# Radio-controlled model research submarine

## Who needs it and why
- A club modeller who runs boats on public ponds and at shows.
- From the bank it must read as a working research boat: a tower, a busy deck and equipment on its flanks, in a colour that shows under water.

## Goals
- Dives, steers and changes depth by radio, and surfaces again on command.
- Floats with its tower clear of the water when surfaced.
- Comes up by itself if the radio signal, the drive or all power is lost.
- Switches on and off without tools and without opening any dry space.

## Targets and limits
- Quantity: one boat a year.
- Size: fits a crate space of 700 x 260 x 420 mm, aerial up.
- Mass: under 5 kg ready to run, for one person to lift from the bank.
- Depth: 1 m, fresh water, with some weed and grit.
- Running time: half an hour on 7.2 V, at up to 30 W.
- Speed: 0.5 m/s under water. Everything outside must stand water at 0.8 m/s.
- Diving: from surfaced to ready to go under in 90 seconds at most.

## Must work with
- The owner's four-channel 40 MHz transmitter.
- The owner's charger for 7.2 V nickel packs.

## Cost
- A middle-priced one-off. Working hours count for more than material, so ordinary hobby parts are welcome.

## Who makes it
- A one-person model workshop with small machine tools.
- No glass-fibre laminating.
- No moulds or press tools that only a series would pay for.

The designer's answer:

## What the water asks

One metre of water is 0.1 bar. I design everything that seals for 0.2 bar, because water taken in as ballast also squeezes the air inside. At 0.8 m/s the dynamic pressure is 320 Pa. A dive plane of about 70 cm² then carries 320 × 0.007 = 2.2 N, so I take 2 N on each plane and on the rudder, and 6 N of propeller thrust.

The harder load is displacement. Every litre kept dry needs a kilogram to sink it, and the limit is 5 kg.

## How much of the hull stays dry

PVC pipe, 125 mm across with a 3 mm wall, gives a round hull without a mould. Kept dry throughout, the 385 mm length alone displaces π/4 × 1.25² × 3.85 = 4.7 litres. The tail cone takes that past 5 kg. A sealed box inside a flooded hull avoids this, but shaft and pushrods would then pass two walls, and the box would lose width that two servos side by side need.

So the lower hull is the dry room, closed by a deck 17 mm above the axis, and the space above it and the bow flood. A 120° piece of the pipe's top is cut away and a slotted cover fills the gap. The 100 mm wide lid lifts out between edges 103 mm apart.

## A slit pipe that must stay round

Cutting away the top lets the pipe spring shut, by an estimated 2.4 mm a side. Three 8 mm PVC frames spread it again and hold it. No seat for the deck is cut into the slit wall: two ledges are bonded to the raw bore, and the deck sits on them in gap-filling methacrylate.

The lid is 5 mm clear acrylic on a 3 mm cord in a 2.3 mm deep groove, a squeeze of 23%. At 0.2 bar the cord's rectangle, 298 x 78 mm, lifts with 465 N, or 29 N on each of 16 screws. The screws stand outside the cord, in the wet, so their brass bushes are blind.

## Going under and coming back

With no ballast system, the planes would have to hold down all the lift that keeps the tower dry, about 360 g or 3.5 N. At 0.5 m/s both planes give 4 × (0.5/0.8)² = 1.6 N, which isn't enough. A piston tank of 50 mm bore needs 171 mm of stroke for 335 ml, so about 340 mm with its rod out, and ahead of the servos the dry room is only 245 mm long.

A film bag of 335 ml fits the bilge between two frames, under the battery. A reversible roller pump at 360 ml/min fills it in 56 seconds, and its stopped rollers shut the hose. The boat is ballasted to keep about 25 g of lift with the bag full. The planes overcome that 0.25 N easily, and without power the boat still rises.

The steel keel weighs 1.0 kg (127 cm³ × 7.85). Eight stainless strips on its flanks, 10 g each in water, can be added to, taken off or slid to level the boat.

## Turning a 50 mm propeller

For 6 N at 30 mm pitch an ideal screw needs 6 × 0.03 / 2π = 0.029 N·m. A 380 motor gives 0.012 N·m at its rated 3.3 A, so direct drive fails. Gears of 13 and 51 teeth bring 0.044 N·m to the shaft after losses. Seals and bushes take perhaps 0.010, which leaves 0.005 N·m for blade drag. That is thin and must be tested. A wheel with two more teeth would not pass under the deck bushes: this one clears them by 0.45 mm.

Two lip seals stand back to back, one against water and one against the squeezed air. They run on a 5 mm journal that is thicker than the shaft's thread, flat and pin hole, so none of these touches a lip. Ahead thrust ends on a bronze flange at the stern tube's aft end, not in the gears.

## Steering round the propeller

No rod may cross the propeller's opening. The rudder hangs between a fin above and a skeg below, and its rod runs high on the port side. Planes on the cone's flanks would need separate hinges. On the skeg, one 4 mm shaft carries both.

- Rudder, ±35°: needs 2 N × 17 mm = 0.034 N·m. The linkage gives at least 0.17.
- Planes, ±25°: need 2 × 2 N × 10 mm = 0.04 N·m. The linkage gives at least 0.21.

Both use a standard servo that stalls at 0.4 N·m, and I count on a third of that. The rods slide about 10 and 6 mm each way, so rubber bellows seal them without a sliding seal. Ledges on the skeg stop the planes at 27° if a hand pushes them.

## Flanks and deck

A 50 mm pipe on each flank gives the equipment look within the width limit. The tubes, tower and rails all flood, so they add little lift. The cover hooks under the fin's tip and is held by one screw.

## Making one boat

- **Pipe, sheet and strip** are sawn, milled or laser-cut. Frames, ledges, deck and bulkhead are PVC, like the pipe they are bonded to. PVC is never laser-cut, because a laser frees hydrogen chloride from it.
- **Shaped pieces** (cones, fin, skeg, rudder, planes, tower) are printed in PA12 powder, which needs no mould. Small printed holes come out narrow, so bearing seats are reamed. The stern cone is a wall of the dry room, so thick epoxy paint closes its pores.
- **Shafts and bushes** are turned. The rudder stock and plane shaft are hardened stainless.
- **Trays** are 3 mm aluminium, cut flat.

Motor, servos, ball links, pump, bag, seals, radio and battery are bought.

## Wiring and lost signal

Six nickel cells give 7.2 V and 2.4 Ah. A 10 A fuse leads to a sealed switch in the lid, and a finger reaches its lever through a 40 mm hole in the cover. The speed controller holds the motor to 3.5 A behind its own 5 A fuse, so a fouled propeller doesn't cut the electronics. Power leads mostly run to starboard and signal leads to port. On lost signal, a leak or a low battery the control board stops the motor, sets the planes to rise and empties the bag.

## Assembly and service

Frames, ledges, deck and bulkhead are bonded first. Fin and skeg are bonded into the stern cone while the rudder stock holds their bushes in line. Seals, shaft, gears and motor are built on the bench and slide in as one unit. They come out the same way once propeller, servos and equipment tray are off. Pump, bag and board go in on the second tray, with the inlet hose as the only one to fit in the boat. The battery lifts out for charging, so no gas collects in the shut hull.

## Check against the brief

- **Size:** met, about 632 x 234 x 380 mm in a space of 700 x 260 x 420 mm, planes at any angle.
- **Mass under 5 kg:** met on estimate. The planning figure is 3.9 kg and the pieces add up nearer 4.3 kg, so the boat must be weighed before trimming.
- **1 m depth:** to be tested. A port in the lid serves the leak test.
- **Weed and grit:** to be tested. The pump draws through a strainer with 0.5 mm slots, a fifth of its narrowest waterway.
- **Half an hour:** met on paper. 30 W is 4.2 A, or 2.1 of 2.4 Ah. The 0.3 Ah left must cover ageing and the low-battery cut-off, so a full run must be timed.
- **0.5 m/s:** to be tested, with the thin torque margin above.
- **Water at 0.8 m/s:** steering torque met about five times over. The bonded tail is to be tested.
- **Ready to dive in 90 s:** met on paper, 56 s at the pump's rated flow. The squeezed air may slow it, which a trial fill must show.
- **Tower clear when surfaced:** to be tested afloat.
- **Rises by itself:** to be tested. 25 g is a small margin and depends on careful trimming. Weight and displacement must first be summed piece by piece, since taking off all eight strips gains only 80 g.
- **Switch without tools:** met, by a finger through the cover, with the lid shut.
- **Transmitter:** met. Motor, rudder, planes and ballast use the four channels. Diving, steering and surfacing on command are to be tested afloat.
- **Charger:** met, with the pack outside the boat and an XT30 lead on the charger, which isn't among the pieces yet.
- **Research-boat look:** met with tower, deck fittings and side tubes, in yellow.
- **No moulds or laminating:** met. A print service makes the PA12 pieces, and the ABS cover needs only a plain former.
- **Cost:** not costed. Parts, printing and hours must be added up before release.

The main weak spot in use is charging: the cover's screw and 16 lid screws come out each time. I accept that for an evenly squeezed gasket. Motor and pump both sit to starboard, so six of the eight trim strips go to port, and a list of about 1° may remain. The other two can then follow, since each port stack takes a fourth.

design.py (build123d, millimetres) builds the pieces and their assembly, and ends with product, the parts list, where each made piece names the folder of its shop programs. Its other words: bodies: what moves as one, the first standing still; joins: how the copies of a body hold; joints: a tree, each at 0 in the pose drawn; holds_by: the pair that keeps a setting, or hand, or load; loops: pins that close a linkage; couples: gears, screws, belts and cables; springs: their two ends; cables: drawn only; order: each copy with the way it comes from, and how far; show: about six seconds of the product at work; yearly: how many are made in a year; spec: the ratings, loads, sizes and flows of such a product; drives: what moves each axis. Part 1 of 4:

FILE: design.py
"""Radio-controlled model research submarine: a pipe hull that is dry below its inner deck, with propeller, rudder, dive planes and a ballast bag."""

from math import acos, asin, atan2, cos, degrees, hypot, pi, radians, sin, sqrt, tan

from build123d import *

# Stations (x) run forward from the rudder's trailing edge, y to port; heights are from the hull's axis, angles round it from the top to starboard.

UP = (Align.CENTER, Align.CENTER, Align.MIN)
DOWN = (Align.CENTER, Align.CENTER, Align.MAX)
SIDES = (1, -1)  # starboard, port
GLUE = 0.1  # bond line of a small seat
FILL = 0.3  # bond line beside a large sintered face or the slit pipe; it takes the scatter, and epoxy fills it
RUN = 0.04  # running clearance, off the shaft
PRESS = 0.03  # oversize of a sintered bush
TAIL_PLAY = 0.3  # at each end of the rudder and at each plane's root
EDGE = 0.3  # lead-in chamfer
CLEAR = {2: 2.2, 2.5: 2.7, 3: 3.4}  # clearance holes
SINK_D = 6.72  # countersink for M3
PITCH = {2: 0.4, 2.5: 0.45, 3: 0.5, 4: 0.7, 5: 0.8}
PILOT_D = 1.5  # for 2 mm thread-forming screws in nylon

# Hull
HULL_R, WALL = 62.5, 3  # PVC pipe 125 x 3
BORE_R = HULL_R - WALL
HULL_AFT, HULL_FORE = 160, 545
COVER_ANGLE = 60
STERN_ROWS = [(76, 6), (82.5, 15), (91, 23.5), (104, 36), (117, 45.5), (136, 56.5), (148, 61), (HULL_AFT, HULL_R)]  # station, radius
BOW_ROWS = [(HULL_FORE, HULL_R), (560, 58), (576, 49.5), (592, 38.5), (606, 24.5), (614, 12), (617, 0)]
SPIGOT_L, SPIGOT_R, SPIGOT_LEAD = 10, 59.4, 1  # of both cones, in the pipe
SEAT_R = SPIGOT_R + FILL  # the pipe as sold is 118 to 119.3 inside, so both its ends are bored
FIN_BLEND, FIN_BLEND_X, MAST_BLEND = 4, (102, 159), 4  # where fin and mast meet the stern cone
FLOOD_X, FLOOD_ANGLE, FLOOD_D = 520, 168, 10  # the bow floods and drains from below
WEEP_X, WEEP_ANGLE, WEEP_D = 533, 63, 1.5  # a small hole under each fore corner of the cover
LAMP_X, LAMP_Z, LAMP_TILT, LAMP_D, LAMP_H, LAMP_R, LAMP_COLLAR = 569, 54, 28, 12, 6, 1.5, 16
PEG_D, PEG_L = 4, 2.8  # of the lamp and the bollards

# Keel and the blind bushes that take all screws from outside
KEEL_AFT, KEEL_L, KEEL_W, KEEL_H = 91, 375, 30, 12  # with the trim strips, the boat lies level and keeps 25 g of lift with its bag full: the planes drive it under, and it rises if anything fails
KEEL_CHANNEL, KEEL_CHANNEL_DEPTH = 20, 1
KEEL_SCREWS = (185, 430)
TRIM_L, TRIM_H, TRIM_T = 90, 10, 2  # a strip weighs 10 g in water, and each of the four stacks takes up to four
TRIM_COUNT = {1: 1, -1: 3}  # more to port, against the weight of motor and pump
TRIM_X, TRIM_SCREW_DX, TRIM_SLIDE, TRIM_TAP = (195, 305), 25, 20, 12.5  # the stacks slide on their screws to level the boat
TRIM_STRIPS = [(x, s, k) for x in TRIM_X for s in SIDES for k in range(TRIM_COUNT[s])]  # station, side, layer
TRIM_SCREWS = [(x + t * TRIM_SCREW_DX, s) for x in TRIM_X for s in SIDES for t in SIDES]
KEEL_TOP = -sqrt(HULL_R**2 - (KEEL_CHANNEL / 2) ** 2)
AXIS_Z = KEEL_H - KEEL_TOP
BUSH_D, BUSH_L, BUSH_FLANGE, BUSH_FLANGE_T, BUSH_TAP = 6, 14.5, 10, 1.5, 11
BUSH_SHANK = BUSH_D - GLUE / 2

# Dry compartment
DECK_Z, DECK_T, DECK_FORE = 17, 5, 507
DECK_TOP, DECK_L = DECK_Z + DECK_T, DECK_FORE - HULL_AFT
# The slit pipe springs shut by up to 2.4 a side; the frames spread it to size again with 20 N, and nothing that seals is cut into its wall.
# Two ledges are bonded on the raw bore, and the deck on them and to the wall, with gap-filling methacrylate: each seam is 12 wide or more, and bears 0.6 MPa at 0.2 bar.
LEDGE_H, LEDGE_Y, LEDGE_FOOT_W = 14, 49.5, 3  # the inner edge clears the deck's bushes
LEDGE_Z = DECK_Z - LEDGE_H
DECK_Y, DECK_BEVEL, DECK_LIFT = 56.2, 70, 1.5  # the deck slides in so far above the glue, and the 0.8 beside each edge is filled from above
LID_X, LID_L, LID_W, LID_T, LID_R = 332, 320, 100, 5, 6
SCREW_INSET, GROOVE_INSET, OPENING_INSET, OPENING_R = 5, 11, 14.5, 6
GROOVE_R = OPENING_R + OPENING_INSET - GROOVE_INSET
CORD_D, GROOVE_W, GROOVE_DEPTH = 3, 4, 2.3
LID_DX, LID_DY = LID_L / 2 - SCREW_INSET, LID_W / 2 - SCREW_INSET
LID_SCREWS = [(LID_DX * k / 3, s * LID_DY) for k in range(-3, 4) for s in SIDES] + [(s * LID_DX, 0) for s in SIDES]
DECK_BUSH_D, DECK_BUSH_HEAD, DECK_BUSH_HEAD_L, DECK_BUSH_TAP = 5, 8, 3.5, 6.6  # blind, so that no thread leads into the dry room
SWITCH_D, SWITCH_HOLE, SWITCH_SEAL_T = 12, 12.2, 0.8  # its 1 mm washer is squeezed under the lid
SWITCH_CASE, TAB, TAB_PITCH = (29, 17.5, 20), (0.8, 6.3, 8), 9.5
FLAG, FLAG_REACH, FLAG_BARREL = (4.6, 9, 15.5), 11.5, 5  # flag receptacle 6.3, whose wire leaves sideways
TEST_PORT_X, PORT_D, PORT_FLANGE, PORT_FLANGE_T, PORT_THREAD = 440, 10, 14, 1.5, 4
PORT_RECESS, PORT_RECESS_DEPTH = 6.8, 0.8  # O-ring 4 x 1
BULKHEAD_T = 10
BULKHEAD_X = DECK_FORE - BULKHEAD_T
SEATS = (HULL_AFT, HULL_AFT + SPIGOT_L + 1), (BULKHEAD_X, HULL_FORE)
LEDGE_L = BULKHEAD_X - HULL_AFT - SPIGOT_L - GLUE  # from the stern's spigot to the bulkhead, which stops on both ledges
TRAY_Z, TRAY_T, TRAY_W = -24, 3, 68
TRAY_TOP = TRAY_Z + TRAY_T
FRAME_T, FRAME_TAP, LIMBER_R = 8, 9.5, 4
FRAME_ARM_W, FRAME_ARM_R = 7, 4  # both arms of a frame bear on the wall, hold it round and carry the ledges
FRAME_GAP, FOOT_W, FOOT_Z, POCKET_W, POCKET_R = 0.6, 16, -59.8, 20.5, 2  # a frame's feet stand in a milled pocket; epoxy fills the gap to the raw bore

# Cover
COVER_AFT, COVER_FORE = HULL_AFT + 0.3, HULL_FORE - 0.7
SLOT_W = 5.2
SLOTS = (  # station, angle, length
    [(212.5 + 39 * k, s * 35, 24) for k in range(5) for s in SIDES] + [(405 + 37.5 * k, s * 42, 23) for k in range(4) for s in SIDES]
)
BOW_SLOT_W, BOW_SLOTS = 4, [(521, 19, 18), (521, -19, 18), (520, 0, 12)]
CROSS_SLOTS, CROSS_SLOT_L = (252, 305.5, 338), 22
NOTCHES, NOTCH_H = [(192, 30), (486, 18), (517, 17)], 2.5  # station, length
ROUND_X, ROUND_D = 279, 40  # a finger reaches the main switch here
COVER_SCREW_X = 536

# Tower and deck fittings
TOWER_X, TOWER_TOP, TOWER_WALL, TOWER_EDGE, TOWER_FULLNESS = 444, 112, 2, 6, 2.7
TOWER_BLEND, TOWER_SINK = 8, 1  # the blend into the cover ends with a blunt edge
TOWER_ROWS = [(48, 70.5, 35), (TOWER_TOP, 56, 27)]  # height, half length, half width
TOWER_VENTS, VENT_D = [(400, 0), (491, 0), (446, 16), (446, -16)], 4
HATCH_X, RING_D, RING_TOP_D, RING_H, RING_FLOOR, HATCH_D, HATCH_H = 467, 40, 37, 9, 1.5, 32, 8
TOWER_FLOODS, TOWER_FLOOD_D = (410, HATCH_X), 16  # a driver reaches the hatch's screw through the second
RING_TICKS, TICK_W, TICK_DEPTH, HATCH_TAP = 16, 2, 0.8, 6.1
TICK_R = RING_D / 2 + TICK_W / 2 - TICK_DEPTH
LUG_W, LUG_T, LUG_REACH, LUG_R, LUG_ROOT_R, LUG_NOTCH_W = 9, 3, 18.5, 1.5, 2, 12  # the hatch's lug lies in a notch of the ring
LUG_Z = RING_FLOOR + HATCH_H - LUG_T
DOME_X, DOME_R, DOME_H, DOME_DIMPLES = 417, 12, 11, 6
POST_X, POST_FOOT, POST_D, POST_H, POST_PEG, POST_PEG_L = (322.5, 354), 22, 17, 12, 8, 4
POST_RIM, POST_CONE, POST_TAP = 2, 7, 9
HEAD_W, HEAD_H, HEAD_R, HEAD_RECESS, HEAD_RECESS_DEPTH, HEAD_SOCKET = 19, 10, 1.5, 13, 1.5, 4.5
HEAD_RIM_D, HEAD_RIM_H = 16, 0.8  # a raised ring round the recess
PLINTH_X, PLINTH_L, PLINTH_W, PLINTH_TOP = 204.5, 73, 29, 67.5  # the red-brown deck frame
PLINTH_SCREWS, PLINTH_SEAT = [(s * 24, t * 8) for s in SIDES for t in SIDES], 65  # along the frame, angle; radius under the heads
PLINTH_GROOVE_X, PLINTH_GROOVE, PLINTH_GROOVE_DEPTH = 33, (15, 1), 0.5  # across its fore end
CLEAT_L, CLEAT_W, CLEAT_H, CLEAT_T, CLEAT_SLOPE, CLEAT_END = 52, 10, 10, 1, 10, 5
CLEAT_PIN_X, CLEAT_PIN_Z, CLEAT_PIN_D, CLEAT_SCREW_DX = -12, 6, 3, 19
BOLLARD_X, BOLLARD_ANGLE, BOLLARD_D, BOLLARD_H, BOLLARD_HEAD, BOLLARD_HEAD_T, BOLLARD_R = 535, 26, 7, 14, 15, 3, 1.2
BOLLARD_SLOT = (6, 1, 0.5)
RAIL_X, RAIL_L, RAIL_W, RAIL_WALL, RAIL_ANGLE = 342, 270, 12, 1, 57
RAIL_SCREW_DX, RAIL_VENT_PITCH, RAIL_VENT_D = 129.5, 56, 3

# Side tubes
TUBE_AFT, TUBE_L, TUBE_R, TUBE_WALL = 210, 336, 25, 2  # PVC pipe 50 x 2
TUBE_ANGLE, TUBE_GAP = 96, 2
TUBE_OUT = HULL_R + TUBE_GAP + TUBE_R
TUBE_SCREWS, TUBE_KEY_HOLE, TUBE_STUD_L = (218, 537), 4, 64
TUBE_HOLES = [(398, 8, 4), (504, 8, 4), (528, 43, 1.5)]  # station, angle outboard, diameter
SADDLE_L, SADDLE_W = 14, 18
GRILLE_X, GRILLE_ANGLE, GRILLE_L, GRILLE_SPAN, GRILLE_T = 301, 13, 54, 68, 0.8
GRILLE_HOLE, GRILLE_PITCH, GRILLE_COUNT = 4.2, 7.3, (7, 4)
WINDOW_L, WINDOW_W, WINDOW_R = 49, 24, 2.5
NOSE_R, NOSE_L, NOSE_TIP_R, NOSE_SPIGOT = 24.5, 46, 19, 14
NOSE_BORE, NOSE_DEPTH, NOSE_POST = 40, 32, 8
NOSE_SPIGOT_D, NOSE_LEAD = 45.8, 1
NOSE_SEAT_D, NOSE_SEAT_L = NOSE_SPIGOT_D + 2 * FILL, NOSE_SPIGOT + 1  # bored: the pipe as sold is 45.2 to 46.2 inside

# Fin, skeg and rudder
FIN_T, FIN_EDGE, FIN_HEAD_T = 6, 1.4, 8
FIN_AFT, FIN_TOP, FIN_HEAD_Z, FIN_STEP_X, FIN_LOW = 2, 75, 52, 40, 36
FIN_LIP_X, FIN_LIP_Z = 165, HULL_R + 0.4  # its tip holds the cover down
FIN = [(FIN_AFT, FIN_HEAD_Z), (FIN_STEP_X, FIN_HEAD_Z), (FIN_STEP_X, FIN_LOW), (112, FIN_LOW), (155, 56), (155, FIN_LIP_Z), (FIN_LIP_X, FIN_LIP_Z), (FIN_LIP_X, 66.5), (132, FIN_TOP), (FIN_AFT, FIN_TOP)]
SKEG_LOW, SKEG_HEEL_Z, SKEG_TOP = -69, -54, -33.5
SKEG = [(FIN_AFT, SKEG_LOW), (KEEL_AFT - 2, SKEG_LOW), (KEEL_AFT - 2, -61.5), (150, -61.5), (150, -55), (110, SKEG_TOP), (FIN_STEP_X, SKEG_TOP), (FIN_STEP_X, SKEG_HEEL_Z), (FIN_AFT, SKEG_HEEL_Z)]
SKEG_BOSS = (80, -50, 10.5, 10)  # station, height, radius, thickness
STOCK_X, PIVOT_D, PIN_D = 36, 3, 1
STOCK_FIT_L, STOCK_RELIEF = 12, 3.6  # the rudder fits its stock at both ends only
PIVOT_BUSH_D, PIVOT_BUSH_L, PIVOT_FLANGE, PIVOT_FLANGE_L, PIVOT_EDGE = 4, 3, 6, 3, 0.2
STOCK_LOW, STOCK_TOP = SKEG_HEEL_Z - 5, FIN_TOP + PIVOT_FLANGE_L
RUDDER_T, RUDDER_TAIL_T, RUDDER_CREASE_X, RUDDER_PINS = 6, 2, 19, (45, 41)

# Dive planes
PLANE_X, PLANE_Z, PLANE_T, PLANE_PAD_H = 66, -42.5, 3, 5
PLANE_SHAFT_D, PLANE_HUB_R, PLANE_HUB_W, PLANE_BUSH_D, PLANE_FLANGE, PLANE_FLANGE_L = 4, 7, 10, 6, 9, 1
PLANE_BUSH_L = 32  # one long bush reaches into both planes, so that the horn's pull cannot cock the shaft
STOP_ANGLE, STOP_R, STOP = 27, 19, (7, 20, 5)  # ledges under the planes take a hand's push past their range
PLANE_ROOT = PLANE_HUB_W / 2 + PLANE_FLANGE_L + TAIL_PLAY
PLANE = [(43, PLANE_ROOT, 1.5), (94, PLANE_ROOT, 3), (94, 70, 9), (16, 68, 9), (15, 27, 6), (42, 16, 3)]  # station, outboard, corner radius
PLANE_PAD = [(49, PLANE_ROOT, 1.5), (90, PLANE_ROOT, 1.5), (90, 45, 3), (71, 45, 3), (49, 15, 3)]
PLANE_SHAFT_HALF, PLANE_SOCKET_Y, PLANE_RIB_R, PLANE_RIB_L, PLANE_PIN_Y, PLANE_PIN_D, PLANE_PIN_L = 30, 31, 4.9, 27.5, 24, 1.5, 10
FLAP_T, FLAP_FORE, FLAP_BEND_X, FLAP_R, FLAP_SWEEP = 2, 68, 18, 40, 50  # the swept-up extension under each plane
FLAP_INNER, FLAP_OUTER, FLAP_BEND_Y, FLAP_TAIL_Y, FLAP_CORNER, FLAP_EDGE_R = 23, 88, 78, 57, 15, 70
FLAP_CLIP_X, FLAP_CLIP_Y = 54, 45  # its inner corner clears the plane's rib

# Servos (standard size, 40 x 20)
SERVO_X, SERVO_Y = 222, 23
SERVO_L, SERVO_W, SERVO_EARS, SERVO_EAR_T, SERVO_HX, SERVO_HY, SERVO_HOLE = 40.4, 20, 54.5, 2.5, 49.5, 10, 4.4
SERVO_UP, SERVO_DOWN, SERVO_AX, SERVO_BOSS_H, SERVO_SPLINE = 10, 26.7, 10.1, 1.6, 5.9
GROMMET_D, GROMMET_L, GROMMET_DOWN, GROMMET_NOTCH = 4.5, 3, 23, (7, 5.6, 1.5)  # the lead's grommet passes a notch in the tray
SPLINE_TOP, SPLINE_TEETH, ARM_TOP, ARM_T, PLANE_ARM, RUDDER_ARM = 15.4, 25, 16.6, 2, 8, 13
PLANE_CLOCK = 360 / SPLINE_TEETH  # the plane's arm sits one tooth forward: +43 and -48 degrees of servo give the 25 each way
SERVO_MID = SERVO_X - SERVO_AX + SERVO_L / 2
EAR_X = (SERVO_MID - SERVO_HX / 2, SERVO_MID + SERVO_HX / 2)
FRAME_X = (200.5, EAR_X[1], 403)  # the first leaves room for its screw ahead of the motor, and for the servos' leads; the ballast bag lies between the other two
SERVO_HOLES_Y = [s * SERVO_Y + t * SERVO_HY / 2 for s in SIDES for t in SIDES]
OUTER_HOLE_Y = max(SERVO_HOLES_Y)

# Linkages
HORN_T, HORN_H, HORN_EYE_R, HORN_FOOT, HORN_FOOT_Y = 1.5, 14, 3, (4.5, 17.5), -6
HORN_HOLES, HORN_PILOT_L, HORN_BOSS_R, HORN_BOSS_L = [(8, -2.5), (14, -2.5)], 5.1, 3, 6
BALL_D, BALL_W, LINK_D, LINK_W, LINK_L, LINK_THREAD, ROD_START = 5, 6, 7.5, 2.8, 14, 9, 7  # M2 ball link
ROD_D, ROD_THREAD = 2, 10  # the thread ends short of the bellows' cuff
BALL_Z = TRAY_TOP + ARM_TOP + BALL_W / 2
PLANE_ROD = Vector(68, -57, PLANE_Z + HORN_H), Vector(SERVO_X, -SERVO_Y, BALL_Z) + Vector(0, -PLANE_ARM).rotate(Axis.Z, PLANE_CLOCK)  # ball to ball
RUDDER_ROD = Vector(STOCK_X, RUDDER_T / 2 + HORN_H, 38), Vector(SERVO_X, SERVO_Y - RUDDER_ARM, BALL_Z)
PLANE_OUTLET, RUDDER_OUTLET = 52, 56  # along the rod, from the horn to the hull's fairing
FAIRING_R, FAIRING_ROOT_R, FAIRING_L = 6.3, 8, 30
OUTLET_D, OUTLET_BORE, OUTLET_FLANGE, OUTLET_FLANGE_T, OUTLET_NECK, OUTLET_SEAT = 9, 7.4, 11, 1, 5, 6
BELLOWS_L, BELLOWS_D, BELLOWS_ROOT_D, BELLOWS_FOLDS, BELLOWS_WALL, BELLOWS_CUFF = 33, 10.5, 6.5, 8, 0.6, 2.5  # gives 12 each way, for strokes of 6 and 9.6

# Propeller shaft line
PROP_R, PROP_TIP_X, PROP_HUB_D, PROP_PITCH, PROP_BLADES, PROP_THREAD, PROP_POSE = 25, 53.5, 7.5, 30, 3, 11, 24
SHAFT_D, SHAFT_AFT, SHAFT_L, SHAFT_PIN_X, SHAFT_PIN_D, SHAFT_PIN_L = 4, 62, 69.5, 129, 1.5, 10
JOURNAL_D, JOURNAL_X = 5, (74.4, 118.5)  # it is thicker than thread, flat and pin hole, so none of these touches a lip
FLAT_DEPTH, FLAT_L, SHAFT_EDGE = 0.4, 4, 0.5
END_PLAY = 0.1
PROP_WASHER = (4.05, 8, 1.2)  # the nut clamps it on the journal's shoulder; 6 N of ahead thrust run on greased bronze at 0.3 MPa m/s
PROP_WASHER_X = JOURNAL_X[0] - PROP_WASHER[2]
PROP_NUT_X = PROP_WASHER_X - 2
SHAFT_THREAD = PROP_WASHER_X + 0.1 - SHAFT_AFT
SHAFT_BUSH_L, SHAFT_BUSH_LEAD, THRUST_FLANGE_L = 8, 0.6, 1
STERN_TUBE_AFT = JOURNAL_X[0] + END_PLAY + THRUST_FLANGE_L
STERN_TUBE_D, STERN_TUBE_BORE, STERN_BOSS_X, SEAL_CUP_D, SEAL_CUP_L, SEAL_CUP_DEPTH = 9, 7, 98, 14, 8, 7
SEAL_CUP_END = STERN_BOSS_X + SEAL_CUP_L
# The seal housing is screwed to the motor mount and plugs into the stern tube's cup: it lines the gears up, and comes out with shaft and seals.
PLUG_D, PLUG_L, PLUG_THROAT = 11.5, 6.5, 5.3
PLUG_RING, PLUG_CORD, PLUG_GROOVE_D, PLUG_GROOVE_W, PLUG_GROOVE_IN = 9, 1.5, 9.1, 2, 3  # O-ring 9 x 1.5, so far from the shoulder
HOUSING_D, HOUSING_BORE, HOUSING_FLANGE, HOUSING_FLANGE_T, HOUSING_PILOT_L, HOUSING_KEY_HOLE = 15, 12, 26, 3, 1, 4
HOUSING_SCREW_R, HOUSING_SCREW_ANGLE = 10.25, 120
HOUSING_SCREWS = [(s * HOUSING_SCREW_R * cos(radians(HOUSING_SCREW_ANGLE)), s * HOUSING_SCREW_R * sin(radians(HOUSING_SCREW_ANGLE))) for s in SIDES]  # to port, up
SEAL_D, SEAL_L = 10, 4  # two lip seals 5 x 10 x 4, back to back: one holds the water out, the other the air that the bag squeezes
THRUST_T, THRUST_D, THRUST_BORE, COLLAR_D, COLLAR_L = 1, 11.7, 5.3, 11, 6  # they take the astern thrust
COLLAR_X = JOURNAL_X[1]
THRUST_X = COLLAR_X - 2 * END_PLAY - THRUST_T
SEAL_X = THRUST_X - GLUE - 2 * SEAL_L

# Gear drive
MODULE, PINION_TEETH, WHEEL_TEETH, BACKLASH = 0.5, 13, 51, 0.04  # a larger wheel would not pass under the deck's bushes
SHIFT = 0.4  # of the profile, in modules: out on the pinion, against undercut, and as far in on the wheel
MOTOR_Y = -MODULE * (PINION_TEETH + WHEEL_TEETH) / 2
MOTOR_X, MOTOR_D, MOTOR_L, MOTOR_BOSS, MOTOR_SHAFT, MOTOR_SHAFT_L, MOTOR_SCREW_DZ = 160, 27.7, 37.8, 10, 2.3, 16, 8  # 380 motor face
MOTOR_FLAT = 0.85  # from the axis to the flat on its shaft
MOUNT_L, MOUNT_FRONT_T, MOUNT_AFT_T, MOUNT_FLOOR = 23, 5, 5, 6
MOUNT_Y, MOUNT_TOP, MOUNT_R, MOUNT_KEY_HOLE, MOUNT_PILOT = (-27, 9), 13, 6, 5, MOTOR_BOSS + 0.1
MOUNT_SCREWS = [(148.5, -21), (148.5, 2)]
MOUNT_AFT = MOTOR_X - MOUNT_L
GEAR_BUSH_D, GEAR_BUSH_L = 8, 4  # sintered bush 4 x 8 x 4
PINION_X, PINION_W, PINION_HUB_D, PINION_HUB_L = 143.5, 6, 5.6, 5  # the hub stays under the roots, clear of the hob
WHEEL_W, WHEEL_HUB_D, WHEEL_HUB_L, WHEEL_BOSS_L = 5, 12, 7.2, 0.6
WHEEL_X = MOUNT_AFT + MOUNT_AFT_T + END_PLAY
CUP_X, CUP_D, CUP_L, CUP_BORE, CUP_DEPTH, CUP_SLOT, CUP_SLOT_DEPTH, CUP_SHAFT_L = 125.5, 9, 12, 5, 7.5, 2.5, 6, 22  # takes 0.5 of offset

# Trays and what they carry
DRIVE_TRAY_X, TRAY_FORE, TONGUE_W, TRAY_R = (MOUNT_AFT, 262), 475.5, 12, 4  # both lift out through the deck's opening
FLOAT_HOLE = 4.4  # the drive tray is screwed down where the seal housing has put it
BATTERY_X, BATTERY = 337, (88, 69, 24)  # six sub-C cells, three abreast
CRADLE_FLOOR, CRADLE_PLAY, CRADLE_LIP, CRADLE_END, CRADLE_SCREW_DX = 3, 0.3, 5, (2.5, 48, 16), 30
CRADLE_L = BATTERY[0] + 2 * (CRADLE_PLAY + CRADLE_END[0])
BATTERY_TOP = TRAY_TOP + CRADLE_FLOOR + BATTERY[2]
TIE_Y, TIE_W, TIE_T, TIE_CHANNEL = 20, 3.6, 1.2, (4.4, 1.5)
LOOM_TIE_X, LOOM_SLOT, LOOM_SLOT_Y, LOOM_EDGE = 411, (4, 3), 29.2, 38.4
BAG_FILM, BAG_SIDE_R, BAG_END_R, BAG_PLAY = 0.4, 10, 8, 0.3  # drawn full, with 335 ml; bilge, frames and tray shut it in
HOSE_D, HOSE_BORE, WATERWAY, BARB_L = 7, 4, 2.5, 8
HOSE_Z, HOSE_R = -6, 13.5  # all four hose ends are pushed down to this height
PUMP_X, PUMP_Y, PUMP_Z, PUMP_HEAD_D, PUMP_HEAD_W, PUMP_L, PUMP_PORT_DY = 419, -7, -26, 36, 20, 50, 9  # it hangs in a window of the tray
PUMP_FOOT, PUMP_SCREW_DY, PUMP_PLAY = (53, 3, 8), 22.5, 0.5
PUMP_SCREWS = [(PUMP_X, PUMP_Y + s * PUMP_SCREW_DY) for s in SIDES]
SENSOR_AT, SENSOR_W, SENSOR_D, SENSOR_T, SENSOR_DROP = (PUMP_X - 2 * HOSE_R, PUMP_Y - PUMP_PORT_DY), 12, 16, 9, 4
SENSOR_BUSH_D, SENSOR_BUSH_L, SENSOR_HOLE, SENSOR_NUT_T = 8, 5.5, 8.3, 2  # M8 x 0.75: the pressure switch is the rigid nipple through the tray, with the bag on its lower barb
TAIL_TOP = TRAY_TOP - SENSOR_BUSH_L
TAIL_L, TAIL_ROOM_R, DIP_L, DIP_HOLES = 10, 7.5, 25, (13, 20)  # from the top of the bag's tail, which runs on inside as a dip tube, so that the film cannot shut it
INLET_Y, INLET_Z, INLET_D, INLET_WALL, INLET_R, INLET_OUT = PUMP_Y + PUMP_PORT_DY + 2 * HOSE_R, -38, 4.5, 0.5, 14, 10  # a rigid pipe from the flooded bow
BEAD_D, BEAD_BORE, BEAD_L = 5.4, INLET_D + GLUE, 3  # a ring soldered on the pipe's end; the hose's clip sits behind it
STRAINER_D, STRAINER_L, STRAINER_WALL, STRAINER_SOCKET = 14, 30, 1.5, 8
STRAINER_SLOT, STRAINER_SLOTS, STRAINER_ROWS = (0.5, 5), 24, (13, 19, 25)  # a fifth of the waterway wide, and together 18 times the pipe's bore; each emptying flushes them
STAY_X, STAY = 438, (8, 9)  # it takes the push of the hose
RECEIVER_AT, RECEIVER, RECEIVER_PLUG_Y = (393, 12), (14, 42, 24), -10  # it stands on edge
CONTROLLER_AT, CONTROLLER = (183, 19), (34, 26, 12)
FUSE_X, FUSE_Y, FUSE, FUSE_LEAD_DX = 277, 27, (22, 12, 16), 8  # the main fuse to port, the motor's to starboard
CONNECTOR_X, CONNECTOR, CONNECTOR_PITCH = 328, (10.2, 21, 5.2), 5  # XT30 pair, on free leads: it lifts out to be pulled apart
PROBE, PROBE_Z, PROBE_LUG = (2, 12, 10), -58.5, (3, 14, 11)  # one at each end of the bilge, since leak water runs to the low end
PROBE_X = (HULL_AFT + SPIGOT_L + PROBE[0] / 2, BULKHEAD_X - PROBE[0] / 2)
BOARD_X, BOARD_L, BOARD_W, BOARD_T, STANDOFF_H = 452, 47, 66, 1.6, 15
BOARD_HOLES = [(s * 19.5, t * 29) for s in SIDES for t in SIDES]
BOARD_Z = TRAY_TOP + STANDOFF_H
PLUGS = {  # keyed sockets on the board
    "receiver": (-19, -15), "pump": (-19, -0.5), "pressure": (-19, 9), "leak": (-19, 18.5),
    "supply": (-10, -24), "controller": (-10.5, -4), "planes": (-10.5, 9), "rudder": (-10.5, 22),
}

# Aerial and its stay
AERIAL_X, AERIAL_RAKE, AERIAL_D, AERIAL_L, AERIAL_THREAD = 134, 25, 2, 245, 5
CAP_D, CAP_L = 5, 10  # a soft cap guards the aerial's tip
GLAND_D, GLAND_OUT, GLAND_IN, GLAND_TAP, GLAND_CUP_D, GLAND_CUP_L = 4, 12, 36, 6.5, 1.5, 3
GLAND_BLEND_L, GLAND_BLEND_W, GLAND_BLEND_SINK, GLAND_BLEND_H = 20, 5.8, 4, 2.5  # the fin's back swells up round the gland
MAST_X, MAST_Z, MAST_RAKE, MAST_LEAN, MAST_D, MAST_BORE = 123.5, 45, 9, 2, 5, 4
MAST_FOOT_L, MAST_PEG_L, MAST_L, MAST_TIE = 30, 14, 58, 85.5
STAY_TIE_W, STAY_TIE_T, STAY_TIE_TAIL = 2.5, 1, 36


# Places


def round_hull(x, angle, r=HULL_R):
    """A place on the hull: z points outward, x forward."""
    return Pos(x, 0, 0) * Rot(angle, 0, 0) * Pos(0, 0, r)


def forward(x, y=0, z=0):
    """A place whose z points forward, with its x down and its y to port."""
    return Pos(x, y, z) * Rot(0, 90, 0)


def heading(rod):
    return (rod[1] - rod[0]).normalized()


def on_rod(rod, distance):
    """A place on a pushrod, measured from the horn's ball; z points to the servo."""
    return Plane(rod[0] + heading(rod) * distance, z_dir=heading(rod)).location


def square_to(way, axis):
    return (Vector(way) - Vector(axis) * Vector(way).dot(Vector(axis))).normalized()


def horn_place(rod, base_normal, sense):
    """A horn stands in line with its rod, its foot forward (1) or aft (-1) of the ball."""
    return Plane(rod[0] - Vector(base_normal) * HORN_H, x_dir=square_to(heading(rod) * sense, base_normal), z_dir=base_normal).location


def on_keel(x, side):
    """A place on the keel's flank, from the floor: z points outward."""
    return Pos(x, -side * KEEL_W / 2, KEEL_H / 2) * Rot(side * 90, 0, 0)


def bush_place(x, angle):
    """A hull bush's flange lies on the raw bore, or on the bored seat."""
    bore = SEAT_R if x > BULKHEAD_X else BORE_R
    return round_hull(x, angle, sqrt(bore**2 - (BUSH_FLANGE / 2) ** 2) + WALL)


def side_tube_place(side):
    """The aft end of a side tube's axis; z points to its grille."""
    return Pos(round_hull(TUBE_AFT, side * TUBE_ANGLE, TUBE_OUT).position) * Rot(side * GRILLE_ANGLE, 0, 0)


PLANE_HORN, RUDDER_HORN = horn_place(PLANE_ROD, (0, 0, 1), 1), horn_place(RUDDER_ROD, (0, 1, 0), -1)
OUTLETS = on_rod(PLANE_ROD, PLANE_OUTLET), on_rod(RUDDER_ROD, RUDDER_OUTLET)
HULL_BUSHES = [(x, 180) for x in KEEL_SCREWS] + [(x, s * TUBE_ANGLE) for x in TUBE_SCREWS for s in SIDES]
RAIL_BOLTS = [(RAIL_X + t * RAIL_SCREW_DX, s * RAIL_ANGLE) for s in SIDES for t in SIDES]
PLINTH_BOLTS = [(PLINTH_X + x, angle) for x, angle in PLINTH_SCREWS]
LAMP = Pos(LAMP_X, 0, LAMP_Z) * Rot(0, LAMP_TILT, 0) * Pos(0, 0, 1)
AERIAL = Pos(AERIAL_X, 0, FIN_TOP) * Rot(0, -AERIAL_RAKE, 0)
MAST = Pos(MAST_X, -(FIN_T + MAST_D) / 2 - MAST_FOOT_L * sin(radians(MAST_LEAN)), MAST_Z) * Rot(-MAST_LEAN, -MAST_RAKE, 0)


# Shared features


def revolved(*corners):
    """Adds a body of revolution about z, from (radius, z) corners."""
    with BuildSketch(Plane.XZ) as section:
        Polygon(*corners, align=None)
    revolve(section.sketch, Axis.Z)


def drilled(d, depth):
    """Cuts a blind hole down from the current places, ending in the drill's point."""
    Cylinder(d / 2, depth, align=DOWN, mode=Mode.SUBTRACT)
    with Locations((0, 0, -depth)):
        Cone(0, d / 2, 0.3 * d, align=DOWN, mode=Mode.SUBTRACT)


def rims(part, radius, *heights):
    """The circular edges of that radius about z at these heights."""
    return [e for e in part.edges().filter_by(GeomType.CIRCLE) if abs(e.radius - radius) < 1e-4 and any(abs(e.arc_center.Z - z) < 1e-4 for z in heights)]


def rounded_outline(corners):
    """A sketch through (x, y, corner radius)."""
    with BuildSketch() as outline:
        Polygon(*[c[:2] for c in corners], align=None)
        for x, y, r in corners:
            if r:
                fillet(outline.vertices().sort_by_distance((x, y, 0))[0], r)
    face = outline.face()
    return face if face.normal_at().Z > 0 else -face


def inset(rows, wall):
    """The rows of a cone's inner face."""
    near = [(rows[max(k - 1, 0)], rows[min(k + 1, len(rows) - 1)]) for k in range(len(rows))]
    slopes = [atan2(b[1] - a[1], b[0] - a[0]) for a, b in near]
    return [(x + wall * sin(a), r - wall * cos(a)) for (x, r), a in zip(rows, slopes)]


def arc_section(r, thickness, half_angle):
    """A piece of a ring, symmetric about the sketch's y."""
    with BuildSketch() as section:
        Circle(r + thickness)
        Circle(r, mode=Mode.SUBTRACT)
        reach = 2 * (r + thickness)
        Polygon((0, 0), (reach * tan(radians(half_angle)), reach), (-reach * tan(radians(half_angle)), reach), align=None, mode=Mode.INTERSECT)
    return section.sketch


def trough_section(r, top):
    """The inside of the pipe up to a height."""
    with BuildSketch() as section:
        Circle(r)
        with Locations((0, top + HULL_R)):
            Rectangle(3 * HULL_R, 2 * HULL_R, mode=Mode.SUBTRACT)
    return section.sketch


def deck_section():
    """From its underside; the bevels follow the wall."""
    high = DECK_Y - DECK_T / tan(radians(DECK_BEVEL))
    return [(-DECK_Y, 0), (DECK_Y, 0), (high, DECK_T), (-high, DECK_T)]


def ledge_section():
    """The port ledge: both edges of its back lie on the bore, and keep up to 0.5 of glue between them."""
    low, high = (sqrt((BORE_R - GLUE / 2) ** 2 - z**2) for z in (LEDGE_Z, DECK_Z))
    return [(low - LEDGE_FOOT_W, LEDGE_Z), (low, LEDGE_Z), (high, DECK_Z), (LEDGE_Y, DECK_Z)]


def u_bend(d, r, leg):
    """A round bar that rises along y from -r on x, turns over, and comes down at r."""
    with BuildPart() as bend:
        with BuildLine() as path:
            Line((-r, 0), (-r, leg))
            ThreePointArc((-r, leg), (0, leg + r), (r, leg))
            Line((r, leg), (r, 0))
        with BuildSketch(Plane.XZ), Locations((-r, 0)):
            Circle(d / 2)
        sweep(path=path.wire())
    return bend.part


# Hull


def make_hull_pipe():
    with BuildPart() as pipe:
        with BuildSketch(Plane.YZ.offset(HULL_AFT)):
            with Locations(Rot(0, 0, 90)):
                Circle(HULL_R)
                Circle(BORE_R, mode=Mode.SUBTRACT)
            add(arc_section(BORE_R - 1, WALL + 2, COVER_ANGLE), mode=Mode.SUBTRACT)  # the cover's seat
        extrude(amount=HULL_FORE - HULL_AFT)
        for aft, fore in SEATS:
            with Locations(forward(aft)):
                Cylinder(SEAT_R, fore - aft, align=UP, mode=Mode.SUBTRACT)
        with BuildSketch(Plane.XY.offset(FOOT_Z)), Locations(*[(x, 0) for x in FRAME_X]):
            RectangleRounded(FRAME_T + GLUE, POCKET_W, POCKET_R)
        extrude(amount=WALL, mode=Mode.SUBTRACT)
        with Locations(*[round_hull(x, a) for x, a in HULL_BUSHES]):
            Hole(BUSH_D / 2, 2 * WALL)
        with Locations(*[round_hull(FLOOD_X, s * FLOOD_ANGLE) for s in SIDES]):
            Hole(FLOOD_D / 2, 2 * WALL)
        with Locations(*[round_hull(WEEP_X, s * WEEP_ANGLE) for s in SIDES]):
            Hole(WEEP_D / 2, 2 * WALL)
    return pipe.part


def make_ledge():
    with BuildPart() as ledge:
        with BuildSketch(Plane.YZ):
            Polygon(*ledge_section(), align=None)
        extrude(amount=LEDGE_L / 2, both=True)
    return ledge.part


def make_deck_seam():
    """The adhesive between the deck's port edge and the wall."""
    with BuildPart() as seam:
        with BuildSketch(Plane.YZ):
            Rectangle(HULL_R, DECK_T, align=(Align.MIN, Align.MIN))
            Polygon(*deck_section(), align=None, mode=Mode.SUBTRACT)
            with Locations((0, -DECK_Z)):
                Circle(BORE_R, mode=Mode.INTERSECT)
        extrude(amount=DECK_L / 2, both=True)
    return seam.part


def stern_room():
    """The dry room in the stern cone, less the ribs that carry fin and skeg, the stern tube's boss, the wall over the deck, the ends of the ledges and the leak probe's lug."""
    rows, mouth = inset(STERN_ROWS, WALL)[2:-2], SPIGOT_R - WALL
    with BuildPart() as room:
        with BuildSketch():
            with BuildLine():
                Spline(*rows, (144, mouth))
                Polyline((144, mouth), (HULL_AFT + SPIGOT_L, mouth), (HULL_AFT + SPIGOT_L, 0), (STERN_BOSS_X, 0), (STERN_BOSS_X, SEAL_CUP_D / 2 + 1), (rows[0][0], SEAL_CUP_D / 2 + 1), rows[0])
            make_face()
        revolve(axis=Axis.X)
        with BuildSketch(Plane.XZ):
            Polygon((96, 22), (113, 32), (HULL_AFT - 1, 53), (HULL_AFT - 1, 70), (96, 70), align=None)
            Polygon((96, -22), (96, -70), (154, -70), (154, -52), (111, -29.5), align=None)
        extrude(amount=11, both=True, mode=Mode.SUBTRACT)
        with Locations((HULL_AFT - WALL / 2, 0, DECK_Z - GLUE)):
            Box(WALL, 2 * HULL_R, HULL_R, align=UP, mode=Mode.SUBTRACT)
        with BuildSketch(Plane.YZ.offset(HULL_AFT - WALL)):
            Polygon(*ledge_section(), align=None)
            mirror(about=Plane.YZ)
        extrude(amount=WALL + SPIGOT_L, mode=Mode.SUBTRACT)
        with Locations((HULL_AFT + SPIGOT_L - PROBE_LUG[0] / 2, 0, PROBE_Z)):
            Box(*PROBE_LUG, align=UP, mode=Mode.SUBTRACT)
    return room.part


def stern_line():
    with BuildLine() as line:
        Spline(*STERN_ROWS, tangents=((1, 1.8), (1, 0.03)))
    return line.edge()


def on_stern(x):
    """A place on top of the stern cone: z points outward, x to port."""
    line = stern_line()
    spot = line.intersect(Plane.YZ.offset(x)).vertex()
    slope = line.tangent_at(Vector(spot))
    return Plane((x, 0, spot.Y), x_dir=(0, 1, 0), z_dir=(-slope.Y, 0, slope.X))


def blend_section(half, r):
    """A hollow blend up both sides of a blade of that half thickness; its foot is sunk into the hull."""
    with BuildSketch() as section:
        with Locations((0, -r / 4)):
            Rectangle(2 * (half + r), 0.75 * r, align=(Align.CENTER, Align.MIN))
        with Locations(*[(s * (half + r), 0.8 * r) for s in SIDES]):
            Circle(r, mode=Mode.SUBTRACT)
    return section.sketch


def fin_blend():
    """It rises out of the cone and sinks into it again."""
    (aft, fore), sinks = FIN_BLEND_X, (0.55, 0.1, 0, 0, 0, 0.1, 0.55)
    with BuildPart() as blend:
        for k, sink in enumerate(sinks):
            top = on_stern(aft + (fore - aft) * k / (len(sinks) - 1))
            with BuildSketch(Plane(top.origin - top.z_dir * sink * FIN_BLEND, x_dir=top.x_dir, z_dir=-top.y_dir)):
                add(blend_section(FIN_T / 2 + FILL, FIN_BLEND))
        loft()
    return blend.part


def make_stern_cone():
    end = HULL_AFT + SPIGOT_L
    with BuildPart() as cone:
        with BuildSketch():
            with BuildLine():
                add(stern_line())
                Polyline(STERN_ROWS[-1], (HULL_AFT, SPIGOT_R), (end - SPIGOT_LEAD, SPIGOT_R), (end, SPIGOT_R - SPIGOT_LEAD), (end, 0), (STERN_ROWS[0][0], 0), STERN_ROWS[0])
            make_face()
        revolve(axis=Axis.X)
        add(fin_blend())
        with Locations(on_stern(MAST_X - 0.5).location * Pos(MAST.position.Y, 0, -1)):
            Cone(MAST_D / 2 + 1.3 * MAST_BLEND, MAST_D / 2 + 1, MAST_BLEND, align=UP)
        with Locations(*OUTLETS):
            Cone(FAIRING_R, FAIRING_ROOT_R, FAIRING_L, align=UP)
        add(stern_room(), mode=Mode.SUBTRACT)
        with Locations((HULL_AFT + SPIGOT_L, 0, DECK_Z - GLUE)):
            Box(2 * SPIGOT_L, 2 * HULL_R, HULL_R, align=UP, mode=Mode.SUBTRACT)  # the spigot ends under the deck
        with BuildSketch(Plane.XZ):
            with Locations((GLUE, -GLUE)):
                Polygon(*FIN, align=None)
            with Locations((GLUE, GLUE)):
                Polygon(*SKEG, align=None)
        extrude(amount=FIN_T / 2 + FILL, both=True, mode=Mode.SUBTRACT)  # fin and skeg float in these slots until they are bonded, in line on the rudder's stock
        with Locations(*OUTLETS):
            Cylinder(OUTLET_D / 2 + GLUE, FAIRING_L + 8, align=UP, mode=Mode.SUBTRACT)
        with Locations(forward(STERN_BOSS_X)):
            Hole(STERN_TUBE_D / 2 + GLUE, STERN_BOSS_X)
        with Locations(AERIAL):
            Cylinder(GLAND_D / 2 + GLUE, GLAND_IN, align=DOWN, mode=Mode.SUBTRACT)
        with Locations(MAST):
            Cylinder(MAST_D / 2 + GLUE, MAST_FOOT_L, align=UP, mode=Mode.SUBTRACT)
    return cone.part


def make_bow():
    mouth, aft = SPIGOT_R - 2, HULL_FORE - SPIGOT_L
    inner = [(HULL_FORE + 4, mouth), *inset(BOW_ROWS, 2.5)[1:-1], (BOW_ROWS[-1][0] - 2.5, 0)]
    with BuildPart() as bow:
        with BuildSketch():
            with BuildLine():
                Spline(*BOW_ROWS, tangents=((1, -0.2), (0, -1)))
                Line(BOW_ROWS[-1], inner[-1])
                Spline(*inner, tangents=((1, -0.1), (0, -1)))
                Polyline(inner[0], (aft, mouth), (aft, SPIGOT_R - SPIGOT_LEAD), (aft + SPIGOT_LEAD, SPIGOT_R), (HULL_FORE, SPIGOT_R), BOW_ROWS[0])
            make_face()
        revolve(axis=Axis.X)
        with BuildSketch(Plane.YZ.offset(COVER_SCREW_X - 6)):  # tongue for the cover's screw
            add(arc_section(BORE_R - 9, 9 - 2 * GLUE, 7))
        extrude(amount=HULL_FORE - COVER_SCREW_X + 8)
        with Locations(round_hull(COVER_SCREW_X, 0, BORE_R)):
            Hole(1.5, 10)  # for a brass insert M2
        with Locations(*[round_hull(TUBE_SCREWS[1], s * TUBE_ANGLE, BORE_R) for s in SIDES]):
            Box(BUSH_FLANGE + 2, BUSH_FLANGE + 2, 8, mode=Mode.SUBTRACT)  # room for the hull bushes
        with Locations(LAMP):
            Cylinder(LAMP_COLLAR / 2, 3.2, align=DOWN)
            Hole(PEG_D / 2 + GLUE, 6)
    return bow.part


def make_keel():
    with BuildPart() as keel:
        Box(KEEL_L, KEEL_W, KEEL_H, align=(Align.MIN, Align.CENTER, Align.MIN))
        with Locations((0, 0, KEEL_H)):
            Box(2 * KEEL_L, KEEL_CHANNEL, 2 * KEEL_CHANNEL_DEPTH, mode=Mode.SUBTRACT)  # the pipe lies on its two edges
        with Locations(*[Pos(x - KEEL_AFT, 0, 0) * Rot(180, 0, 0) for x in KEEL_SCREWS]):
            CounterSinkHole(CLEAR[3] / 2, SINK_D / 2, counter_sink_angle=90)
        with Locations(*[on_keel(x - KEEL_AFT, side) for x, side in TRIM_SCREWS]):
            drilled(3, TRIM_TAP)
    return keel.part


def trim_outline():
    with BuildSketch() as outline:
        RectangleRounded(TRIM_L, TRIM_H, 2)
        with Locations(*[(s * TRIM_SCREW_DX, 0) for s in SIDES]):
            SlotCenterToCenter(TRIM_SLIDE, CLEAR[3], mode=Mode.SUBTRACT)
    return outline.sketch


def make_trim_strip():
    with BuildPart() as strip:
        extrude(trim_outline(), TRIM_T)
    return strip.part


def make_hull_bush():
    shank = BUSH_SHANK / 2
    with BuildPart() as bush:
        revolved((0, 0), (shank, 0), (shank, -WALL), (BUSH_FLANGE / 2, -WALL), (BUSH_FLANGE / 2, -WALL - BUSH_FLANGE_T), (BUSH_D / 2, -WALL - BUSH_FLANGE_T), (BUSH_D / 2, -BUSH_L), (0, -BUSH_L))
        chamfer(rims(bush, shank, 0) + rims(bush, BUSH_D / 2, -BUSH_L), EDGE)
        drilled(3, BUSH_TAP)
    return bush.part


def make_deck_flange():
    with BuildPart() as deck:
        with BuildSketch(Plane.YZ.offset(HULL_AFT - LID_X)):
            Polygon(*deck_section(), align=None)
        extrude(amount=DECK_L)
        with BuildSketch():
            RectangleRounded(LID_L - 2 * OPENING_INSET, LID_W - 2 * OPENING_INSET, OPENING_R)
        extrude(amount=DECK_T, mode=Mode.SUBTRACT)
        with BuildSketch(Plane.XY.offset(DECK_T)):  # groove for 3 mm cord
            for grow, mode in ((GROOVE_W, Mode.ADD), (-GROOVE_W, Mode.SUBTRACT)):
                RectangleRounded(LID_L - 2 * GROOVE_INSET + grow, LID_W - 2 * GROOVE_INSET + grow, GROOVE_R + grow / 2, mode=mode)
        extrude(amount=-GROOVE_DEPTH, mode=Mode.SUBTRACT)
        with Locations(*LID_SCREWS):
            Hole(DECK_BUSH_D / 2)
    return deck.part


def make_deck_bush():
    """It is bonded in from below, and its screw draws the head against the deck."""
    shank, top = (DECK_BUSH_D - GLUE / 2) / 2, DECK_T - GLUE
    with BuildPart() as bush:
        Cylinder(shank, top, align=UP)
        Cylinder(DECK_BUSH_HEAD / 2, DECK_BUSH_HEAD_L, align=DOWN)
        chamfer(rims(bush, shank, top) + rims(bush, DECK_BUSH_HEAD / 2, -DECK_BUSH_HEAD_L), EDGE)
        with Locations((0, 0, top)):
            drilled(3, DECK_BUSH_TAP)
    return bush.part


def make_lid():
    with BuildPart() as lid:
        with BuildSketch():
            RectangleRounded(LID_L, LID_W, LID_R)
        extrude(amount=LID_T)
        with Locations(*LID_SCREWS):
            Hole(CLEAR[3] / 2)
        with Locations((ROUND_X - LID_X, 0)):
            Hole(SWITCH_HOLE / 2)
        with Locations((TEST_PORT_X - LID_X, 0)):
            Hole(PORT_D / 2)
    return lid.part


def make_test_port():
    """It is bonded into the lid from below; the hull is tried for leaks through it."""
    with BuildPart() as port:
        Cylinder((PORT_D - GLUE) / 2, LID_T, align=UP)
        Cylinder(PORT_FLANGE / 2, PORT_FLANGE_T, align=DOWN)
        chamfer(rims(port, (PORT_D - GLUE) / 2, LID_T), EDGE)
        with Locations((0, 0, LID_T)):
            CounterBoreHole(PORT_THREAD / 2, PORT_RECESS / 2, PORT_RECESS_DEPTH)
    return port.part


def bulkhead_outline():
    return trough_section(SEAT_R - FILL, DECK_Z)


def make_bulkhead():
    with BuildPart() as bulkhead:
        extrude(bulkhead_outline(), BULKHEAD_T)
        with Locations((INLET_Y, INLET_Z)):
            Hole((INLET_D + GLUE) / 2)
    return bulkhead.part


INLET_RUN, INLET_RISE = DECK_FORE + INLET_OUT - PUMP_X - INLET_R, HOSE_Z + BARB_L - INLET_Z - INLET_R


def make_inlet_pipe():
    """From its mouth in the bow, aft along -x and up."""
    with BuildPart() as pipe:
        with BuildLine(Plane.XZ) as path:
            Line((0, 0), (-INLET_RUN, 0))
            RadiusArc((-INLET_RUN, 0), (-INLET_RUN - INLET_R, INLET_R), INLET_R)
            Line((-INLET_RUN - INLET_R, INLET_R), (-INLET_RUN - INLET_R, INLET_R + INLET_RISE))
        with BuildSketch(Plane.YZ):
            Circle(INLET_D / 2)
            Circle(INLET_D / 2 - INLET_WALL, mode=Mode.SUBTRACT)
        sweep(path=path.wire())
    return pipe.part


def make_pipe_bead():
    """From the pipe's end, where the hose slides on over its chamfer."""
    with BuildPart() as bead:
        Cylinder(BEAD_D / 2, BEAD_L, align=DOWN)
        chamfer(rims(bead, BEAD_D / 2, 0), EDGE)
        Hole(BEAD_BORE / 2)
    return bead.part


def make_pipe_stay():
    length, width = STAY
    with BuildPart() as stay:
        with BuildSketch():
            with Locations((INLET_Y, INLET_Z)):
                Rectangle(width, HULL_R, align=(Align.CENTER, Align.MAX))
                Circle(INLET_D / 2 + GLUE, mode=Mode.SUBTRACT)
            Circle(BORE_R - GLUE, mode=Mode.INTERSECT)
        extrude(amount=length / 2, both=True)
    return stay.part

def frame_outline():
    """Its rim is drawn off centre, so that the gap to the bore closes toward the arms."""
    rise, inner = FRAME_GAP - GLUE, BORE_R - FRAME_ARM_W
    with BuildSketch() as outline:
        with Locations((0, rise)):
            add(trough_section(BORE_R - GLUE, LEDGE_Z - rise))
        with BuildSketch(mode=Mode.PRIVATE) as room:
            Circle(inner)
            with Locations((0, TRAY_Z)):
                Rectangle(2 * HULL_R, 2 * HULL_R, align=(Align.CENTER, Align.MIN), mode=Mode.INTERSECT)
            fillet(room.vertices().group_by(Axis.Y)[0], FRAME_ARM_R)
        add(room.sketch, mode=Mode.SUBTRACT)
        with Locations((0, FOOT_Z)):
            Rectangle(FOOT_W, LIMBER_R, align=(Align.CENTER, Align.MIN))
            Circle(LIMBER_R, mode=Mode.SUBTRACT)
    return outline.sketch


def make_frame():
    with BuildPart() as frame:
        extrude(frame_outline(), FRAME_T / 2, both=True)
        with Locations(*[Pos(y, TRAY_Z, 0) * Rot(-90, 0, 0) for y in (0, *SERVO_HOLES_Y)]):
            drilled(3, FRAME_TAP)
    return frame.part


# Cover and what stands on it


def cover_holes():
    """Place and diameter of the holes that are drilled after forming."""
    holes = [(round_hull(ROUND_X, 0), ROUND_D), (round_hull(COVER_SCREW_X, 0), CLEAR[2])]
    holes += [(round_hull(x, 0), TOWER_FLOOD_D) for x in TOWER_FLOODS] + [(round_hull(x, 0), CLEAR[3]) for x in POST_X]
    holes += [(round_hull(*spot), CLEAR[2.5]) for spot in RAIL_BOLTS] + [(round_hull(*spot), CLEAR[2]) for spot in PLINTH_BOLTS]
    return holes + [(round_hull(BOLLARD_X, s * BOLLARD_ANGLE), PEG_D) for s in SIDES]


def cover_slots():
    """Station, angle, length, width and turn of the flood slots."""
    slots = [(x, a, length, SLOT_W, 0) for x, a, length in SLOTS] + [(x, a, length, BOW_SLOT_W, 0) for x, a, length in BOW_SLOTS]
    slots += [(x, 0, CROSS_SLOT_L, SLOT_W, 90) for x in CROSS_SLOTS]
    return slots + [(x, s * COVER_ANGLE, length, 2 * NOTCH_H, 0) for x, length in NOTCHES for s in SIDES]


def make_cover():
    with BuildPart() as cover:
        extrude(Plane.YZ.offset(COVER_AFT) * arc_section(BORE_R, WALL, COVER_ANGLE), COVER_FORE - COVER_AFT)
        for x, angle, length, width, turn in cover_slots():
            with BuildSketch(round_hull(x, angle)):
                SlotOverall(length, width, rotation=turn)
        extrude(amount=2 * WALL, both=True, mode=Mode.SUBTRACT)
        for place, d in cover_holes():
            with Locations(place):
                Hole(d / 2, 3 * WALL)
    return cover.part


def tower_body(wall):
    with BuildPart() as body:
        for (z, a, b), drop in zip(TOWER_ROWS, (1, wall)):
            with BuildSketch(Plane.XY.offset(z - drop)):
                with BuildLine():
                    turns = [k * pi / 12 for k in range(24)]
                    radii = [(abs(cos(t)) ** TOWER_FULLNESS + abs(sin(t)) ** TOWER_FULLNESS) ** (-1 / TOWER_FULLNESS) for t in turns]
                    Spline([(TOWER_X + (a - wall) * r * cos(t), (b - wall) * r * sin(t)) for t, r in zip(turns, radii)], periodic=True)
                make_face()
        loft(ruled=True)
        fillet(body.faces().sort_by(Axis.Z)[-1].edges(), TOWER_EDGE - wall)
    return body.part


def make_tower():
    with BuildPart() as tower:
        add(tower_body(0))
        with Locations(forward(TOWER_X)):
            Cylinder(HULL_R - TOWER_SINK, 200)
        foot = max(tower.faces().filter_by(GeomType.CYLINDER), key=lambda face: face.area)
        fillet(foot.inner_wires().edges(), TOWER_BLEND)
        add(tower_body(TOWER_WALL), mode=Mode.SUBTRACT)
        with Locations(forward(TOWER_X)):
            Cylinder(HULL_R + GLUE / 2, 200, mode=Mode.SUBTRACT)
        with Locations(*[(x, y, TOWER_TOP) for x, y in TOWER_VENTS]):
            Hole(VENT_D / 2, 2 * TOWER_WALL)
        with Locations((DOME_X, 0, TOWER_TOP)):
            Hole(PEG_D / 2 + GLUE, 2 * TOWER_WALL)
        with Locations((HATCH_X, 0, TOWER_TOP)):
            Hole(CLEAR[2] / 2 + 0.1, 2 * TOWER_WALL)
    return tower.part


def make_hatch_ring():
    with BuildPart() as ring:
        revolved((CLEAR[2] / 2, 0), (RING_D / 2, 0), (RING_D / 2, RING_FLOOR), (RING_TOP_D / 2, RING_H), (HATCH_D / 2, RING_H), (HATCH_D / 2, RING_FLOOR), (CLEAR[2] / 2, RING_FLOOR))
        chamfer(rims(ring, HATCH_D / 2, RING_H), 2 * EDGE)
        with Locations((0, 0, RING_FLOOR)), PolarLocations(TICK_R, RING_TICKS, start_angle=180 / RING_TICKS):
            Cylinder(TICK_W / 2, RING_H, align=UP, mode=Mode.SUBTRACT)  # grip notches
        with Locations((RING_D / 2, 0, LUG_Z - EDGE)):
            Box(RING_D / 2, LUG_NOTCH_W, RING_H, align=UP, mode=Mode.SUBTRACT)
    return ring.part


def hatch_outline():
    with BuildSketch() as outline:
        Circle((HATCH_D - GLUE) / 2)
        RectangleRounded(LUG_REACH, LUG_W, LUG_R, align=(Align.MIN, Align.CENTER))
        fillet([v for v in outline.vertices() if abs(abs(v.Y) - LUG_W / 2) < 1e-4 and v.X < HATCH_D / 2], LUG_ROOT_R)
    return outline.sketch


def make_hatch():
    r = (HATCH_D - GLUE) / 2
    with BuildPart() as hatch:
        Cylinder(r, HATCH_H - LUG_T, align=UP)
        chamfer(rims(hatch, r, 0), 2 * EDGE)
        extrude(Pos(0, 0, HATCH_H) * hatch_outline(), -LUG_T)
        with Locations(Rot(180, 0, 0)):
            drilled(2, HATCH_TAP)
    return hatch.part


def make_tower_dome():
    with BuildPart() as dome:
        with BuildSketch(Plane.XZ):
            with BuildLine():
                ThreePointArc((DOME_R, 2), (0.8 * DOME_R, 0.7 * DOME_H), (DOME_R / 2, DOME_H - 1))
                Polyline((DOME_R / 2, DOME_H - 1), (DOME_R / 2 - 0.5, DOME_H), (0, DOME_H), (0, -PEG_L), (PEG_D / 2, -PEG_L), (PEG_D / 2, 0), (DOME_R, 0), (DOME_R, 2))
            make_face()
        revolve(axis=Axis.Z)
        ports = [Rot(0, 0, 360 / DOME_DIMPLES * (k + 0.5) + 90) * Pos(10.6, 0, 6) * Rot(0, 62, 0) for k in range(DOME_DIMPLES)]
        with Locations(*ports):
            Hole(3.4, 1.2)  # portholes
        with Locations(Pos(-8, 0, 9) * Rot(0, -45, 0)):
            Hole(2.2, 6)
        with Locations((0, 0, DOME_H)):
            Box(7, 1.4, 1.6, rotation=(0, 0, 30), mode=Mode.SUBTRACT)
    return dome.part


def make_post():
    peg = (POST_PEG - GLUE) / 2
    with BuildPart() as post:
        revolved((0, 0), (POST_FOOT / 2, 0), (POST_FOOT / 2, POST_RIM), (POST_D / 2, POST_CONE), (POST_D / 2, POST_H), (peg, POST_H), (peg, POST_H + POST_PEG_L), (0, POST_H + POST_PEG_L))
        chamfer(rims(post, peg, POST_H + POST_PEG_L), 2 * EDGE)
        with Locations(Rot(180, 0, 0)):
            drilled(3, POST_TAP)
    return post.part


def make_post_head():
    with BuildPart() as head:
        with BuildSketch():
            RectangleRounded(HEAD_W, HEAD_W, HEAD_R)
        extrude(amount=HEAD_H)
        with Locations((0, 0, HEAD_H)):
            Cylinder(HEAD_RIM_D / 2, HEAD_RIM_H, align=UP)
            Hole(HEAD_RECESS / 2, HEAD_RECESS_DEPTH)
        with Locations(Rot(180, 0, 0)):
            drilled(POST_PEG, HEAD_SOCKET)
    return head.part


def make_deck_frame():
    with BuildPart() as frame:
        with BuildSketch(Plane.XY.offset(PLINTH_TOP)):
            RectangleRounded(PLINTH_L, PLINTH_W, 6)
        extrude(amount=-10)
        fillet(frame.faces().sort_by(Axis.Z)[-1].edges(), 2)
        with Locations(forward(0)):
            Cylinder(HULL_R, 2 * PLINTH_L, mode=Mode.SUBTRACT)
        with BuildSketch(Plane.XY.offset(PLINTH_TOP)):
            with Locations(*[(10.5, s * 8.5) for s in SIDES]):
                Rectangle(19, 4.4)  # windows
            with Locations(*[(2.5 - PLINTH_L / 2, s * 6.5) for s in SIDES]):
                Rectangle(2, 5)
        extrude(amount=-10, mode=Mode.SUBTRACT)
        with BuildSketch(Plane.XY.offset(PLINTH_TOP)), Locations((PLINTH_GROOVE_X, 0)):
            SlotOverall(*PLINTH_GROOVE, rotation=90)
        extrude(amount=-PLINTH_GROOVE_DEPTH, mode=Mode.SUBTRACT)
        with Locations(*[round_hull(x, angle, PLINTH_SEAT + 4) for x, angle in PLINTH_SCREWS]):
            CounterBoreHole(CLEAR[2] / 2 + 0.1, 2.3, 4)
        with Locations(*[(s * CLEAT_SCREW_DX, 0, PLINTH_TOP) for s in SIDES]):
            Hole(PILOT_D / 2)
    return frame.part


def cleat_side():
    half = [(CLEAT_L / 2, 0), (CLEAT_L / 2, CLEAT_END), (CLEAT_L / 2 - CLEAT_SLOPE, CLEAT_H)]
    return half + [(-x, z) for x, z in half[::-1]]


def make_cleat():
    with BuildPart() as cleat:
        with BuildSketch(Plane.XZ):
            Polygon(*cleat_side(), align=None)
            with Locations((CLEAT_PIN_X, CLEAT_PIN_Z)):
                Circle(CLEAT_PIN_D / 2, mode=Mode.SUBTRACT)
        extrude(amount=CLEAT_W / 2, both=True)
        with Locations((0, 0, CLEAT_T)):
            Box(CLEAT_L, CLEAT_W - 2 * CLEAT_T, CLEAT_H, align=UP, mode=Mode.SUBTRACT)
        with Locations(*[(s * CLEAT_SCREW_DX, 0) for s in SIDES]):
            Hole(CLEAR[2] / 2)
    return cleat.part
